Kick-off: miniature linear guide, size 9

Builders of 3D printers, laser engravers and dispensers need a small guide for their moving heads: a rail with a carriage that runs along it. The host machine brings the drive and the end stops. We plan 200,000 a year.

**What it fits**
- Bed: a flat seat 200 mm long with ten M3 threads at 20 mm pitch, for M3 x 8 socket cap screws to ISO 4762. Heads must sit below the rail's top. The rail is 9 mm wide and is pushed against a shoulder 1.5 mm high, which the carriage must clear.
- Table: sits on the carriage 10 mm above the bed, on four M3 screws, 15 mm across by 10 mm along, with 3 mm of thread. The carriage is 20 mm wide and its side lies 5.5 mm from the rail's side. Hold height and offset within 0.05 mm.

**What it must do**
- Travel at least 145 mm, with a carriage no longer than 35 mm and no heavier than 20 g.
- Stand 2,000 N pressing or lifting, and 1,000 N sideways at the table's face.
- Run 5,000 km under 300 N pressing down, at up to 2 m/s.
- Move with 0.5 N or less when empty, and 5 N or less under 300 N.
- Show no more than 0.005 mm of play, with nothing for the customer to adjust.
- Work at up to 80 °C in fine dust, and take fresh lubricant without being taken apart.
- Customers slide the carriage off for cleaning. Nothing may drop out, and it must go back on without tools.

**Who makes it**
We are a rolling-bearing works. Grinding hours are our bottleneck, and assembly is by hand at benches, so keep surfaces that need grinding small and leave nothing to be fitted piece by piece.

# The design

## Sliding is too stiff, a caged slide too short

A plain sliding carriage under 300 N, with a friction coefficient of 0.1, needs 30 N to move. The limit is 5 N, so it has to roll. Balls in a simple cage lag by half the travel, 72 mm in 145, and would leave a 35 mm carriage. The balls must therefore circulate in closed loops inside the carriage.

## Two rows of large balls

Beside the rail there is 5.5 mm of width, and the table sits at 10 mm. I compare two rows of 2 mm balls with four rows of 1 mm balls. Load capacity goes with the number of balls times diameter squared. In either layout two rows carry a downward load, so halving the diameter doubles the count and halves the capacity. Two rows of 2 mm balls win.

Two rows must carry load down, up and sideways. Each groove is therefore a Gothic arch of 1.08 mm radius that touches the ball at 45° on two flanks. Ball centres lie 4.9 mm from the mid-plane and 4.5 mm above the bed.

The steel block is 18.9 mm long and holds ten balls in each raceway. The raceways ease off by 0.015 mm over the last 2 mm at each end, so I count nine as loaded. I rate the guide at 2,550 N static: 2,550 / 18 / cos 45° = 200 N per contact. I estimate the contact pressure at about 4,000 MPa, still to be tested. That calls for raceways of about 60 HRC.

## The return bore has to duck under the table threads

The M3 holes in the block end 5.4 mm above the bed. A level loop would put the top of its 2.2 mm return bore at 5.6 mm and break into them. Each loop therefore slopes down by 14° towards the outside. The bore's top drops to 4.83 mm, which leaves 0.57 mm of steel.

## Turning the balls round

Each end has a moulded cap with two pockets, where the balls turn on a 1.6 mm radius. The passage is 2.3 mm wide, so a ball has 0.3 mm of room. A closed passage cannot be pulled from a simple mould. The inner wall is therefore a second moulding, a return guide: a 1 mm plate with two half-round posts. Both pieces pull straight along the rail.

At 2 m/s the balls travel at 1 m/s. Turning one takes 0.033 g x (1 m/s)² / 1.6 mm = 0.02 N, which glass-filled nylon (PA6-GF30) bears easily.

## Holding the balls when the rail is gone

The block's lips could hold the balls only by closing to within about 0.12 mm of the rail, and even then would barely grip. I use a 0.4 mm stainless spring wire along each row instead. It leaves a gap of 1.38 mm to the block's lip, too small for a 2 mm ball. Its curved ends also lift the balls out of the rail's groove and into the cap.

The wire alone does not stop a careless finger: I estimate that 0.25 N pushes a ball past it. Each guide therefore has a plastic keeper in its box, a 40 mm POM moulding with the rail's section and lead-ins. Its grooves are 0.1 mm deeper, so that the balls roll onto it freely. The customer holds it against the rail's end and slides the carriage across. It fills the carriage to within (9.7 - 9) / 2 = 0.35 mm of the block's lips, and the rail pushes it out on the carriage's return. It costs one more moulding.

The wire needs a channel in the rail, 0.7 mm wide. It runs 0.1 mm clear of the root and 0.05 mm clear of the balls.

## A rail of one section

The rail is 9 x 6.5 mm in bearing steel 100Cr6. Counterbores 3.5 mm deep sink the 3 mm screw heads and leave 3 mm to the bed, so an M3 x 8 reaches 5 mm into the bed. With 7.5 mm beyond the end holes the rail is 195 mm long.

It starts as a drawn profile with grooves, chamfers and wire channel already in it. It is sawn, drilled, hardened, straightened and ground. Drilling comes before hardening, and the section stays constant so that grinding passes run straight through. Chamfers and 60° cones at both ends lead in the seals and balls.

When the carriage stands over one screw, that screw takes the whole lift. At 1.8 Nm its preload is 1.8 / (0.2 x 0.003) = 3,000 N, above the 2,000 N lift. The side load tips the rail about the edge of its foot and asks for 1,000 N x 10 mm / 4 mm = 2,500 N. This needs screws of class 10.9 or better.

## A block with little to grind

Cutting the block from bar would mean drilling 400,000 long 2.2 mm bores a year. I have it metal injection moulded from MIM-8620 powder, a case-hardening steel close to 20MnCr5. Core pins from both ends form the bores, and a reamer clears the joint. The raceways are carburised and ground. The top has a strip 0.4 mm lower down its middle, so only two lands there need grinding. The table locates on one side of the block only, which a groove marks. The other side stays as moulded; grinding it too would add 18.9 x 7 = 132 mm² a block.

The roof is 2.7 mm thick at that strip. A 2,000 N lift spreads each leg with 1,000 N acting 3.75 mm below the roof's middle. The offset of 2.6 mm between table screw and ball adds to it. That is 6,350 Nmm / 23 mm³, plus 20 MPa of tension: about 300 MPa. Under the side load one leg takes 1,000 + 5,500 / 9.8 = 1,560 N outward, and I estimate 350 MPa, still to be tested. Whether the hardened core carries both isn't shown: the yield strength of MIM-8620 and the notch effect of the tunnel's 0.6 mm corners have to be set against them.

## Seal, clamp and grease path

A nitrile rubber seal covers each cap. Its slanted lip, 0.25 mm thick and set 0.12 mm tight, wipes the rail's top, sides and grooves. A heavier lip would eat into the 0.5 N push limit.

Rubber under a screw head creeps and lets the clamp go slack. The heads therefore seat on 0.8 mm bosses of the cap that pass through the 1 mm seal, which squeezes the rubber by a fifth.

A 1.2 mm hole through seal and cap takes a syringe. From there a channel behind the return guide leads the lubricant into both turns.

## Bought parts and assembly

Balls and M1.6 x 7 screws are bought: 46 and 4 per guide. Balls are chosen by micrometre grade to take up the play, so nothing needs adjusting.

1. Lay four balls in a greased cap and press the return guide over them.
2. Fit this cap to the block, then its seal and two screws.
3. Push in both wires from the open end.
4. Stand the block on its closed end on a dummy rail. Feed ten balls into each raceway and nine into each return bore.
5. Close the second end in the same way. The cap's pins enter the block just before the wires' tails reach their slots, so the cap is roughly centred by then.
6. Slide the carriage onto the rail.

## Check against the brief

- **Bed and table fit:** met. Screw patterns, 3 mm of full thread, 20 mm width and 5.5 mm offset are as asked; the carriage clears the shoulder by 0.5 mm.
- **Height and offset within 0.05 mm:** to be tested; all faces concerned are ground.
- **Travel:** met, 164 mm with both lips on the rail.
- **Carriage length:** met, 30.3 mm over the lips.
- **Carriage mass:** met, about 16 g of the 20 g allowed: block 13, balls 1.5, the rest under 2.
- **2,000 N pressing or lifting:** within the 2,550 N rating; to be tested, because of the block's roof above and the rail's web below.
- **1,000 N sideways at the table:** it also rolls the carriage with 1,000 N x 5.5 mm = 5.5 Nm. Against a roll rating of 11.76 Nm, 1,000/2,550 + 5.5/11.76 = 0.86. Within the rating, to be tested.
- **5,000 km:** with a dynamic rating of 1,860 N for 50 km, 50 x (1,860/300)³ = 11,900 km. To be tested, since it rests on sintered raceways.
- **2 m/s:** to be tested.
- **Push force:** estimated at 0.2 to 0.3 N empty and about 2 N under 300 N; to be tested.
- **Play:** to be tested; ball grading aims at 0.004 mm.
- **80 °C:** to be tested. Nylon and nitrile stand it, but the cap's bosses carry about 27 MPa under the screw heads and may creep.
- **Dust:** to be tested. The seals are the only guard, and dirty machines need covers.
- **Lubricant in place:** met. I plan on renewal every 100 km.
- **Nothing drops out:** to be tested with the keeper in, missed in rough handling without it. The keeper leaves 0.35 mm, too little for a 2 mm ball, but only the seals' grip stops its 3 g from sliding out. Without it the 1.38 mm gap holds the balls, but 0.25 N pushes one past the wire, so rough handling can still lose one. Before release the keeper needs a catch that holds it until the rail pushes it out, and the wire must get stiffer; a thicker one needs a deeper channel, which thins the rail's web.
- **Goes back on without tools:** to be tested. The rail's ends lead the carriage in, but it must be slid on squarely.
- **Little grinding:** met only on the block's top, with two lands, and on its unmarked side, which stays as moulded. The block's marked side and raceways and the rail's four faces and both grooves are ground as well. Whether the rail's top can stay as drawn has to be tested for seal wear.
- **Nothing fitted piece by piece:** missed. The balls are chosen to suit each block and rail, as the price of play that nobody has to adjust. From the first batch on, blocks and rails must be gauged and sorted into size classes, each pairing with its set ball grade, so that the bench only picks from bins. The class width has to be worked out from the 0.005 mm of play.

The weakest spot is the rail's web between wire channel and counterbore, 0.35 mm thick. I estimate 520 MPa there at 2,550 N. That stays open: the hardened web's strength, with its notches and under repeated load, has to be worked out. If it falls short, the 6 mm counterbore must shrink towards the 5.5 mm screw head. The seal's 0.12 mm of squeeze only just covers the scatter of cap and seal, so at the worst a lip barely touches on one side. I still have to work out the tolerance chain from the cap's pins to the lip, and raise the squeeze if it leaves a gap.

The model shows the carriage on its rail, so the keeper is not in it. It does not yet include the size classes for blocks and rails.

design.py (build123d, millimetres) builds the pieces and their assembly, and ends with product, the parts list, where each made piece names the folder of its shop programs. Its other words: bodies: what moves as one, the first standing still; joins: how the copies of a body hold; joints: a tree, each at 0 in the pose drawn; order: each copy with the way it comes from, and how far; show: about six seconds of the product at work; stands: false if it is held, hung or bolted down; mounted: what a wall, door or bench holds; comes_out: pulls right out; part_of: the larger machine; carries: the load of its use; yearly: how many are made in a year; spec: the ratings, loads, sizes and flows of such a product.

FILE: design.py
"""Miniature linear guide, size 9: a rail, and a short carriage that rolls on two endless rows of balls.

The rail runs along x. Heights count from the rail's foot.
"""
from math import copysign, cos, radians, sin, sqrt

from build123d import *


# Rail: mini rail 9, for ISO 4762 M3 screws
RAIL_W, RAIL_H, RAIL_CHAMFER = 9, 6.5, 0.5
HOLE_PITCH, HOLE_D, CBORE_D, CBORE_DEPTH, CBORE_CHAMFER = 20, 3.5, 6, 3.5, 0.3
HOLES, END_DISTANCE, LEAD_IN = 10, 7.5, 0.3  # both ends of the rail
RAIL_L = (HOLES - 1) * HOLE_PITCH + 2 * END_DISTANCE
FOOT_RELIEF_W, FOOT_RELIEF_DEPTH = 4, 0.2
CHANNEL_W, CHANNEL_ROOT_Y = 0.7, 3.35  # clears the retainer wire; size 9 leaves a thin web at each counterbore

# Ball loops; each slopes down to its return bore, which passes under the table threads
BALL_D, BALL_Y, BALL_Z = 2, 4.9, 4.5  # the balls are graded in micrometres to take up the play
ARCH_R, CONTACT_ANGLE = 0.54 * BALL_D, 45  # Gothic arch with four contacts a ball
ARCH_DY = (ARCH_R - BALL_D / 2) * cos(radians(CONTACT_ANGLE))
ARCH_DZ = (ARCH_R - BALL_D / 2) * sin(radians(CONTACT_ANGLE))
TURN_R, TURN_D, RETURN_D, LOOP_SLOPE = 1.6, 2.3, 2.2, 14  # the turns, the passage through them and the return bore
TURN_Y, TURN_Z = BALL_Y + TURN_R * cos(radians(LOOP_SLOPE)), BALL_Z - TURN_R * sin(radians(LOOP_SLOPE))
RETURN_Y, RETURN_Z = 2 * TURN_Y - BALL_Y, 2 * TURN_Z - BALL_Z
MOUTH_D, ENTRY_ANGLE = 2.4, 60  # lead-in at the ends of the bores and raceways
CROWN, CROWN_L = 0.015, 2  # the block's raceways ease off at each end, so that a ball takes its load gradually
LOADED_BALLS, RETURNING_BALLS, BALL_PITCH = 10, 9, 2.01  # in each loop
TURN_ANGLES = (79, 157)  # two more balls in each turn

# Block: mini block 9
BLOCK_L, BLOCK_W, BLOCK_BOTTOM, BLOCK_TOP, BLOCK_CHAMFER = 18.9, 20, 2, 10, 0.5
TUNNEL_W, TUNNEL_TOP, TUNNEL_R = 9.7, 6.9, 0.6  # the legs reach over half of each ball
RECESS_W, RECESS_DEPTH = 9.8, 0.4
MARK_Z, MARK_W = 5.8, 0.5  # vee groove along the reference side
MOUNT_D, MOUNT_ALONG, MOUNT_ACROSS, MOUNT_MOUTH_D = 3, 10, 15, 3.3  # M3
MOUNT_TAP_DEPTH, MOUNT_CORE_D, MOUNT_CORE_DEPTH = 3.8, 2.5, 4.6  # full thread for 3, then the tap's lead
END_TAP_DEPTH, END_CORE_D, END_CORE_DEPTH = 3.2, 1.25, 3.8  # full thread for 2.6; the screws enter by 2.2
PIN_HOLE_D, PIN_HOLE_DEPTH, PIN_MOUTH_D, PIN_SPAN = 1.5, 2.2, 1.8, 16.4  # locates the caps

# End cap and return guide
CAP_T, CAP_W, CAP_BOTTOM, CAP_TOP, CAP_CHAMFER = 4, 19.6, BLOCK_BOTTOM, 9.7, 0.4
RAIL_GAP, INNER_RAIL_GAP, NEST_GAP, DRAFT = 0.2, 0.25, 0.02, 0.5
PLATE_T, PLATE_BOTTOM = 1, 6.5
GUIDE_R, GUIDE_BOTTOM = PLATE_T - NEST_GAP, 2.6
SCOOP_TIP = 2  # the blunt nose lies behind the wire's ramp, where no ball strikes it
PIN_L, PIN_TAPER, PIN_CHAMFER = 2, 2, 0.2  # the pins pilot the cap before it reaches the wires' tails, and are snug at the root
BOSS_D, BOSS_H = 2.4, 0.8  # the screw heads seat on these and squeeze the seal by a fifth
OIL_D, OIL_Z = 1.2, 8.2
OILWAY_W, OILWAY_DEPTH, OILWAY_RING_D = 0.8, 0.4, 2.3

# End seal
SEAL_T, SEAL_TOP, SEAL_CORNER_R, SEAL_EDGE_R = 1, 9.8, 0.5, 0.2
LIP_T, LIP_H, LIP_SQUEEZE = 0.25, 0.7, 0.12  # a thin, slanted lip that bends and touches the rail with its edge only
SEAL_THROAT = (0, INNER_RAIL_GAP), (SEAL_T, RAIL_GAP), (SEAL_T + LIP_H, -LIP_SQUEEZE)
NIB_L, NIB_GAP = 0.65, 0.1  # screens the wire channel without touching it
PEG_D, PEG_L, PEG_HOLE_D, PEG_HOLE_DEPTH = 1, 1, 0.9, 1.6  # keep the seal's legs on the cap, and fill three quarters of their holes
NOTCH_W, NOTCH_DEPTH = 1.8, 0.4
PIP_D, PIP_H, PIP_TAPER, PIP_SPAN, PIP_Z = 1, 0.7, 10, 16.2, 5.6
DIMPLE_D, DIMPLE_DEPTH, DIMPLE_SPAN = 0.8, 0.3, 12.8

# Retainer wire; its curved ends are the ramps that lift the balls out of the rail's raceway
WIRE_D, WIRE_Y, WIRE_SEAT_D = 0.4, 3.65, 0.42  # snug slots and holes keep it from swinging
WIRE_ANGLE, WIRE_BEND_R, WIRE_TAIL = 50, 0.8, 1.1
WIRE_TURN_R = BALL_Y + TURN_R - WIRE_Y
WIRE_TAIL_X = (WIRE_TURN_R + WIRE_BEND_R) * sin(radians(WIRE_ANGLE))
WIRE_TAIL_Y = WIRE_Y + (WIRE_TURN_R + WIRE_BEND_R) * (1 - cos(radians(WIRE_ANGLE)))
WIRE_SEAT_X = WIRE_TAIL_X - 0.1  # the bend lies against the mouth of the tail's hole

# Cap screw: JCIS 10-70 no. 0 pan head, type 2, M1.6 x 7; tightened to 0.02 Nm, with a drop of liquid threadlocker
SCREW_SPAN, SCREW_Z, HEAD_D, HEAD_H, CROSS_L, CROSS_W = 10, OIL_Z, 2.8, 0.5, 1.6, 0.4
SCREW_D, SCREW_L, SCREW_PITCH, SCREW_HOLE_D, CROSS_DEPTH = 1.6, 7, 0.35, 1.7, 0.8

DYNAMIC_RATING, STATIC_RATING = 1860, 2550  # rated newtons, across the rail through the ball rows; static moments 11.76 Nm roll, 7.35 Nm pitch and yaw

STANDING = (Align.CENTER, Align.MIN)
ENDS = [Rot(0, 0, angle) * Pos(BLOCK_L / 2, 0, 0) for angle in (0, 180)]
END_FACES = [end * Plane.YZ.location for end in ENDS]
LOOPS = [Pos(0, side * TURN_Y, TURN_Z) * Rot(90 - side * (90 + LOOP_SLOPE), 0, 0) for side in (1, -1)]  # y points to the return bore


def pair(span, height):
    """Two places of a cross-section, one on each side of the rail."""
    return Locations((-span / 2, height), (span / 2, height))


def raceways(toward, stock):
    """Both Gothic arches, pointing into the rail (-1) or into the block (1)."""
    with BuildSketch() as arches:
        with Locations((BALL_Y - toward * ARCH_DY, BALL_Z - ARCH_DZ)):
            Circle(ARCH_R - stock)
        with Locations((BALL_Y - toward * ARCH_DY, BALL_Z + ARCH_DZ)):
            Circle(ARCH_R - stock, mode=Mode.INTERSECT)
        mirror(about=Plane.YZ)
    return arches.sketch


def rail_section(stock=0):
    """The rail's cross-section, with stock on the faces that are ground."""
    with BuildSketch() as section:
        with Locations((0, RAIL_H / 2)):
            Rectangle(RAIL_W + 2 * stock, RAIL_H + 2 * stock)
        chamfer(section.vertices(), RAIL_CHAMFER + 2 * stock)
        add(raceways(-1, stock), mode=Mode.SUBTRACT)
        with pair(RAIL_W, BALL_Z):
            SlotOverall(RAIL_W - 2 * CHANNEL_ROOT_Y, CHANNEL_W, mode=Mode.SUBTRACT)
        with Locations((0, FOOT_RELIEF_DEPTH)):
            RectangleRounded(FOOT_RELIEF_W, RAIL_H, FOOT_RELIEF_DEPTH / 2, align=(Align.CENTER, Align.MAX), mode=Mode.SUBTRACT)
    return section.sketch


def block_section(stock=0):
    """The block's cross-section, with stock on the lands, the marked side and the raceways; the other side stays as moulded."""
    with BuildSketch() as section:
        with Locations((-stock / 2, BLOCK_BOTTOM)):
            Rectangle(BLOCK_W + stock, BLOCK_TOP - BLOCK_BOTTOM + stock, align=STANDING)
        for row, above in ((0, 0), (-1, stock)):
            for side, beside in ((0, stock), (-1, 0)):
                chamfer(section.vertices().group_by(Axis.Y)[row].sort_by(Axis.X)[side], BLOCK_CHAMFER + above + beside)
        RectangleRounded(TUNNEL_W, 2 * TUNNEL_TOP, TUNNEL_R, mode=Mode.SUBTRACT)
        add(raceways(1, stock), mode=Mode.SUBTRACT)
        with Locations((0, BLOCK_TOP - RECESS_DEPTH)):
            Trapezoid(RECESS_W + 4 * RECESS_DEPTH, 2 * RECESS_DEPTH, 45, rotation=180,
                      align=(Align.CENTER, Align.MAX), mode=Mode.SUBTRACT)
        with Locations((-BLOCK_W / 2 - MARK_W / 2, MARK_Z)):
            RegularPolygon(MARK_W, 4, mode=Mode.SUBTRACT)
    return section.sketch


def rail_opening(gap, tongues=True):
    """The rail's outline, wider by a gap, with a tongue in each raceway."""
    with BuildSketch() as opening:
        Rectangle(RAIL_W + 2 * gap, RAIL_H + gap, align=STANDING)
        chamfer(opening.vertices().group_by(Axis.Y)[-1], RAIL_CHAMFER + (2 - sqrt(2)) * gap)
        if tongues:
            with pair(2 * BALL_Y, BALL_Z):
                Circle(BALL_D / 2 - gap, mode=Mode.SUBTRACT)
    return opening.sketch


def throat(*stations):
    """The rail's outline lofted through stations (x, gap); it narrows away from the block."""
    with BuildPart() as opening:
        for x, gap in stations:
            with BuildSketch(Plane.YZ.offset(x)):
                add(rail_opening(gap))
        loft(ruled=True)
    return opening.part


def cap_outline():
    """The outline that cap and return guide share."""
    with BuildSketch() as outline:
        with Locations((0, CAP_BOTTOM)):
            Rectangle(CAP_W, CAP_TOP - CAP_BOTTOM, align=STANDING)
        chamfer(outline.vertices(), CAP_CHAMFER)
    return outline.sketch


def make_rail():
    with BuildPart() as rail:
        with BuildSketch(Plane.YZ):
            add(rail_section())
        extrude(amount=RAIL_L / 2, both=True)
        with Locations((0, 0, RAIL_H)), GridLocations(HOLE_PITCH, 0, HOLES, 1):
            CounterBoreHole(HOLE_D / 2, CBORE_D / 2, CBORE_DEPTH)
        chamfer(rail.edges().filter_by(GeomType.CIRCLE).group_by(Axis.Z)[-1], CBORE_CHAMFER)
        # Lead-in for seals and balls on the top, sides and raceways of both ends
        with BuildSketch(Plane.XY):
            Rectangle(RAIL_L, RAIL_W + 2 * LEAD_IN)
            chamfer(vertices(), 2 * LEAD_IN)
        extrude(amount=RAIL_H, mode=Mode.INTERSECT)
        chamfer(rail.edges().filter_by(Axis.Y).group_by(Axis.Z)[-1], LEAD_IN)
        with PolarLocations(RAIL_L / 2, 2), Locations(Plane.YZ), pair(2 * BALL_Y, BALL_Z):
            CounterSinkHole(BALL_D / 4, MOUTH_D / 2, BALL_D, ENTRY_ANGLE)
    return rail.part


def make_block():
    with BuildPart() as block:
        with BuildSketch(Plane.YZ):
            add(block_section())
        extrude(amount=BLOCK_L / 2, both=True)
        # Crowning at both ends of the raceways
        for face in END_FACES:
            for crowned, arch in zip(raceways(1, -CROWN).faces(), raceways(1, 0).faces()):
                loft([face * crowned, face * Pos(0, 0, -CROWN_L) * arch], ruled=True, mode=Mode.SUBTRACT)
        with Locations((0, 0, BLOCK_TOP)), GridLocations(MOUNT_ALONG, MOUNT_ACROSS, 2, 2):
            CounterSinkHole(MOUNT_D / 2, MOUNT_MOUTH_D / 2, MOUNT_TAP_DEPTH, 90)
            Hole(MOUNT_CORE_D / 2, MOUNT_CORE_DEPTH)
        with Locations(*END_FACES):
            with pair(2 * RETURN_Y, RETURN_Z):
                CounterSinkHole(RETURN_D / 2, MOUTH_D / 2, BLOCK_L / 2, 90)
            with pair(2 * BALL_Y, BALL_Z):
                CounterSinkHole(BALL_D / 4, MOUTH_D / 2, BALL_D, ENTRY_ANGLE)
            with pair(SCREW_SPAN, SCREW_Z):
                Hole(SCREW_D / 2, END_TAP_DEPTH)
                Hole(END_CORE_D / 2, END_CORE_DEPTH)
            with pair(PIN_SPAN, SCREW_Z):
                CounterSinkHole(PIN_HOLE_D / 2, PIN_MOUTH_D / 2, PIN_HOLE_DEPTH, 90)
    return block.part


def make_end_cap():
    """x = 0 lies against the block."""
    with BuildPart() as pocket:
        with BuildSketch(Plane.YZ):
            SlotCenterToCenter(2 * TURN_R, TURN_D)
            split(bisect_by=Plane.YZ)
        revolve(axis=Axis.Z)
    with BuildPart() as cap:
        with BuildSketch(Plane.YZ.offset(CAP_T)):
            add(cap_outline())
        extrude(amount=-CAP_T, taper=DRAFT)
        add(throat((0, INNER_RAIL_GAP), (CAP_T, RAIL_GAP)), mode=Mode.SUBTRACT)
        with BuildSketch(Plane.YZ.offset(CAP_T)), pair(SCREW_SPAN, SCREW_Z):
            Circle(BOSS_D / 2)
        extrude(amount=BOSS_H)
        # Step and seats for the return guide
        with Locations((0, 0, PLATE_BOTTOM - NEST_GAP)):
            Box(2 * PLATE_T, CAP_W, CAP_TOP, align=(Align.CENTER, *STANDING), mode=Mode.SUBTRACT)
        with BuildSketch(Plane.XY.offset(GUIDE_BOTTOM - NEST_GAP)), GridLocations(0, 2 * TURN_Y, 1, 2):
            Circle(GUIDE_R + NEST_GAP)
        extrude(amount=PLATE_BOTTOM - GUIDE_BOTTOM, mode=Mode.SUBTRACT)
        # Turning pockets; the tongues are cut back to blunt scoops
        with Locations(*LOOPS):
            add(pocket.part, mode=Mode.SUBTRACT)
        with BuildSketch(Plane.YZ):
            add(rail_opening(INNER_RAIL_GAP, tongues=False))
        extrude(amount=SCOOP_TIP, mode=Mode.SUBTRACT)
        # Slot in each scoop, and the hole for the wire's tail
        with BuildSketch(Plane.YZ), Locations((0, BALL_Z)):
            SlotCenterToCenter(2 * WIRE_TAIL_Y, WIRE_SEAT_D)
        extrude(amount=WIRE_SEAT_X, mode=Mode.SUBTRACT)
        with Locations(Plane.YZ.offset(CAP_T)):
            with pair(2 * WIRE_TAIL_Y, BALL_Z):
                Hole(WIRE_SEAT_D / 2)
            with pair(SCREW_SPAN, SCREW_Z):
                Hole(SCREW_HOLE_D / 2)
            with Locations((0, OIL_Z)):
                Hole(OIL_D / 2)
            with pair(PIP_SPAN, PIP_Z):
                Hole(PEG_HOLE_D / 2, PEG_HOLE_DEPTH)
        # Oilway: from the oil hole round each screw and down behind the guide into the turn
        with BuildSketch(Plane.YZ):
            with BuildLine():
                FilletPolyline((0, OIL_Z), (TURN_Y, OIL_Z), (TURN_Y, TURN_Z), radius=TURN_Y - SCREW_SPAN / 2)
            trace(line_width=OILWAY_W)
            with Locations((SCREW_SPAN / 2, SCREW_Z)):
                Circle(OILWAY_RING_D / 2)
            mirror(about=Plane.YZ)
        extrude(amount=PLATE_T + OILWAY_DEPTH, mode=Mode.SUBTRACT)
        # Pins through the return guide into the block
        with BuildSketch(Plane.YZ.offset(PLATE_T)), pair(PIN_SPAN, SCREW_Z):
            Circle(PIN_HOLE_D / 2)
        extrude(amount=-PLATE_T - PIN_L, taper=PIN_TAPER)
        chamfer(cap.edges().group_by(Axis.X)[0], PIN_CHAMFER)
    return cap.part


def make_return_guide():
    """A plate that covers the oilway and carries the inner wall of both turns; x = 0 lies against the block."""
    with BuildPart() as guide:
        with BuildSketch(Plane.XY.offset(GUIDE_BOTTOM)), GridLocations(0, 2 * TURN_Y, 1, 2):
            Circle(GUIDE_R)
        extrude(amount=PLATE_BOTTOM - GUIDE_BOTTOM)
        with Locations(*LOOPS):
            Torus(TURN_R, TURN_D / 2, mode=Mode.SUBTRACT)
        split(bisect_by=Plane.YZ)
        with BuildSketch(Plane.YZ):
            add(cap_outline())
            split(bisect_by=Plane.XZ.offset(-PLATE_BOTTOM), keep=Keep.BOTTOM)
            add(rail_opening(INNER_RAIL_GAP), mode=Mode.SUBTRACT)
            with pair(SCREW_SPAN, SCREW_Z):
                Circle(SCREW_HOLE_D / 2, mode=Mode.SUBTRACT)
            with pair(PIN_SPAN, SCREW_Z):
                Circle(PIN_HOLE_D / 2, mode=Mode.SUBTRACT)
        extrude(amount=PLATE_T)
    return guide.part


def make_end_seal():
    """x = 0 lies against the cap."""
    front = Plane.YZ.offset(SEAL_T)
    with BuildPart() as seal:
        with BuildSketch(Plane.YZ), Locations((0, CAP_BOTTOM)):
            RectangleRounded(CAP_W, SEAL_TOP - CAP_BOTTOM, SEAL_CORNER_R, align=STANDING)
        extrude(amount=SEAL_T)
        fillet(seal.edges().group_by(Axis.X)[-1], SEAL_EDGE_R)
        # The lip, and a nib on each of its tongues
        add(throat(*[(x, gap + LIP_T) for x, gap in SEAL_THROAT[1:]]))
        add(throat(*SEAL_THROAT), mode=Mode.SUBTRACT)
        split(bisect_by=Plane.XY.offset(CAP_BOTTOM))
        with BuildSketch(front.offset(LIP_H)), pair(2 * (CHANNEL_ROOT_Y + NIB_GAP) + NIB_L, BALL_Z):
            SlotOverall(NIB_L, CHANNEL_W - 2 * NIB_GAP)
        extrude(amount=-LIP_T)
        with BuildSketch(front), Locations((0, SEAL_TOP)):
            SlotCenterToCenter(2 * (SEAL_TOP - OIL_Z), NOTCH_W, rotation=90)
        extrude(amount=-NOTCH_DEPTH, mode=Mode.SUBTRACT)
        with Locations(front):
            with Locations((0, OIL_Z)):
                Hole(OIL_D / 2)
            with pair(SCREW_SPAN, SCREW_Z):
                Hole(BOSS_D / 2)
            with pair(DIMPLE_SPAN, PIP_Z):
                Hole(DIMPLE_D / 2, DIMPLE_DEPTH)
        with BuildSketch(front), pair(PIP_SPAN, PIP_Z):
            Circle(PIP_D / 2)
        extrude(amount=PIP_H, taper=PIP_TAPER)
        with BuildSketch(Plane.YZ), pair(PIP_SPAN, PIP_Z):
            Circle(PEG_D / 2)
        extrude(amount=-PEG_L)
        chamfer(seal.edges().group_by(Axis.X)[0], PEG_D - PEG_HOLE_D)
    return seal.part


def make_retainer_wire():
    """Straight along the loaded balls; each end follows the turn, then bends back into a tail."""
    with BuildPart() as wire:
        with BuildLine() as path:
            middle = Line((0, 0), (BLOCK_L / 2, 0))
            turn = JernArc(middle @ 1, middle % 1, WIRE_TURN_R, WIRE_ANGLE)
            bend = JernArc(turn @ 1, turn % 1, WIRE_BEND_R, -WIRE_ANGLE)
            Line(bend @ 1, bend @ 1 + (WIRE_TAIL, 0))
        with BuildSketch(Plane.YZ):
            Circle(WIRE_D / 2)
        sweep(path=path.wire())
        mirror(about=Plane.YZ)
    return wire.part


def make_ball():
    with BuildPart() as ball:
        Sphere(BALL_D / 2)
    return ball.part


def make_screw():
    """Bought; its cross recess is two plain slots"""
    with BuildPart() as screw:
        with BuildSketch():
            Circle(HEAD_D / 2)
        extrude(amount=HEAD_H)
        fillet(screw.edges().sort_by(Axis.Z)[-1], HEAD_H / 2)
        with BuildSketch():
            Circle(SCREW_D / 2)
        extrude(amount=-SCREW_L)
        for plane in (Plane.XZ, Plane.YZ):
            with BuildSketch(plane), Locations((0, HEAD_H - CROSS_DEPTH / 2)):
                Trapezoid(CROSS_L, CROSS_DEPTH, 55, rotation=180)
            extrude(amount=CROSS_W / 2, both=True, mode=Mode.SUBTRACT)
    return screw.part


SIDES = [Pos(0, 0, BALL_Z) * Rot(angle, 0, 0) for angle in (0, 180)]
LOADED = [loop * Pos(0, -TURN_R, 0) * at for loop in LOOPS for at in GridLocations(BALL_PITCH, 0, LOADED_BALLS, 1)]
RETURNING = [loop * Pos(0, TURN_R, 0) * at for loop in LOOPS for at in GridLocations(BALL_PITCH, 0, RETURNING_BALLS, 1)]
TURNING = [end * loop * Rot(0, 0, angle) * Pos(0, -TURN_R, 0) for end in ENDS for loop in LOOPS for angle in TURN_ANGLES]
SCREWS = [end * Pos(CAP_T + BOSS_H, y, SCREW_Z) * Rot(0, 90, 0) for end in ENDS for y in (-SCREW_SPAN / 2, SCREW_SPAN / 2)]
RAIL_X = HOLE_PITCH / 2
CARRIAGE_L = BLOCK_L + 2 * (CAP_T + SEAL_T)
STROKE = RAIL_L - CARRIAGE_L - 2 * (LIP_H + LEAD_IN)  # both lips stay on the rail

if __name__ == "__main__":
    cap, guide, seal = make_end_cap(), make_return_guide(), make_end_seal()
    wire, ball, screw = make_retainer_wire(), make_ball(), make_screw()
    assembly = Compound(children=[
        Location((RAIL_X, 0, 0)) * make_rail(),  # Rail-1
        Location((0, 0, 0)) * make_block(),  # Block-1
        *[end * cap for end in ENDS],  # End cap
        *[end * guide for end in ENDS],  # Return guide
        *[end * Pos(CAP_T, 0, 0) * seal for end in ENDS],  # End seal
        *[side * Pos(0, WIRE_Y, 0) * wire for side in SIDES],  # Retainer wire
        *[place * ball for place in LOADED + RETURNING + TURNING],  # Ball
        *[place * screw for place in SCREWS],  # Screw
    ])


def copies(name, count, after=0):
    return [f"{name}-{after + n + 1}" for n in range(count)]


def end_steps(n, way):
    """Closes one end of the block: the cap is filled aside, its balls held by grease."""
    balls = copies("Ball", len(TURNING) // 2, len(LOADED + RETURNING) + (n - 1) * len(TURNING) // 2)
    inner, outer = {"from": [-way, 0, 0], "travel": 8}, {"from": [way, 0, 0], "travel": 12}
    return [{"group": f"end {n}", "steps": [{"put": [f"End cap-{n}"]},
                                            *[{"put": [ball], **inner} for ball in balls],
                                            {"put": [f"Return guide-{n}"], **inner}]},
            {"put": [f"@end {n}"], **outer},
            {"put": [f"End seal-{n}"], **outer},
            {"put": copies("Screw", 2, 2 * (n - 1)), **outer}]


def feed_steps():
    """Fills the raceways from the open end, round the wires' ramps, and then the return bores."""
    def way_out(at, past_end=0.3, aside=1.3):
        return [[BLOCK_L / 2 + past_end - at.X, 0, 0], [aside, copysign(aside, at.Y), 0], [CAP_T + BALL_D, 0, 0]]

    return [*[{"put": [ball], "path": way_out(place.position)} for ball, place in zip(copies("Ball", len(LOADED)), LOADED)],
            *[{"put": [ball], "from": [1, 0, 0], "travel": 25} for ball in copies("Ball", len(RETURNING), len(LOADED))]]


product = {
    "name": "Miniature linear guide, size 9, short carriage",
    "yearly": 200000,
    "pieces": {
        "Rail": {"folder": "rail", "material": "bearing steel 100Cr6", "finish": "bright steel"},
        "Block": {"folder": "block", "material": "case-hardening steel 20MnCr5", "finish": "bright steel"},
        "End cap": {"folder": "end_cap", "material": "PA6-GF30", "finish": "#1f8a55 plastic"},
        "Return guide": {"folder": "return_guide", "material": "PA6-GF30", "finish": "#1f8a55 plastic"},
        "End seal": {"folder": "end_seal", "material": "rubber NBR", "finish": "#a82434 rubber"},
        "Retainer wire": {"folder": "retainer_wire", "material": "stainless spring steel 301", "finish": "stainless steel"},
        "Ball": {"bought": "BALL 2"},
        "Screw": {"bought": "miniature cross-recess pan head screw M1.6x7", "material": "steel", "finish": "zinc steel", "grams": 0.13,
                  "threads": [{"male": True, "d": SCREW_D, "pitch": SCREW_PITCH, "from": [0, 0, 0], "to": [0, 0, -SCREW_L]}]},
    },
    "bodies": {
        "rail": ["Rail-1"],
        "carriage": ["Block-1", *copies("End cap", 2), *copies("Return guide", 2), *copies("End seal", 2), *copies("Retainer wire", 2),
                     *copies("Ball", len(LOADED + RETURNING + TURNING)), *copies("Screw", len(SCREWS))],
    },
    "joins": [[f"End seal-{n}", f"End cap-{n}", "press"] for n in (1, 2)],  # the seal's rubber pegs
    "joints": [{"name": "travel", "type": "slide", "on": "rail", "moves": "carriage", "at": [0, 0, BALL_Z], "axis": [1, 0, 0],
                "range": [RAIL_X - STROKE / 2, RAIL_X + STROKE / 2], "comes_out": True}],  # no stops: the host machine has them
    "order": [
        {"put": ["Rail-1"]},
        {"group": "carriage", "steps": [
            {"put": ["Block-1"]},
            *end_steps(2, -1),
            {"put": copies("Retainer wire", 2), "from": [1, 0, 0], "travel": CARRIAGE_L},
            *feed_steps(),  # from here on it stands on its closed end, on a dummy rail whose channels steady the wires
            *end_steps(1, 1)]},
        {"put": ["@carriage"], "from": [-1, 0, 0], "travel": RAIL_L / 2 + CARRIAGE_L},
    ],
    "show": [{"move": {"travel": 70}, "seconds": 1.5}, {"move": {"travel": -60}, "seconds": 3}, {"move": {"travel": 0}, "seconds": 1.5}],
    "stands": False,
    "mounted": ["Rail-1"],
    "part_of": "linear axis of a machine",
    "carries": [{"on": ["Block-1"], "newtons": DYNAMIC_RATING}],
    "spec": {
        "size": [RAIL_L, BLOCK_W, BLOCK_TOP], "grams": 90,
        "mates": [["Rail-1", "mini rail 9"], ["Block-1", "mini block 9"]],
        # at the table's face the side load also rolls the block: a proof load for its legs, beyond what the raceways are rated for
        "loads": [{"on": "Block-1", "newtons": STATIC_RATING, "way": way, "at": [0, 0, BLOCK_TOP]} for way in ([0, 0, -1], [0, 0, 1], [0, 1, 0])],
    },
}
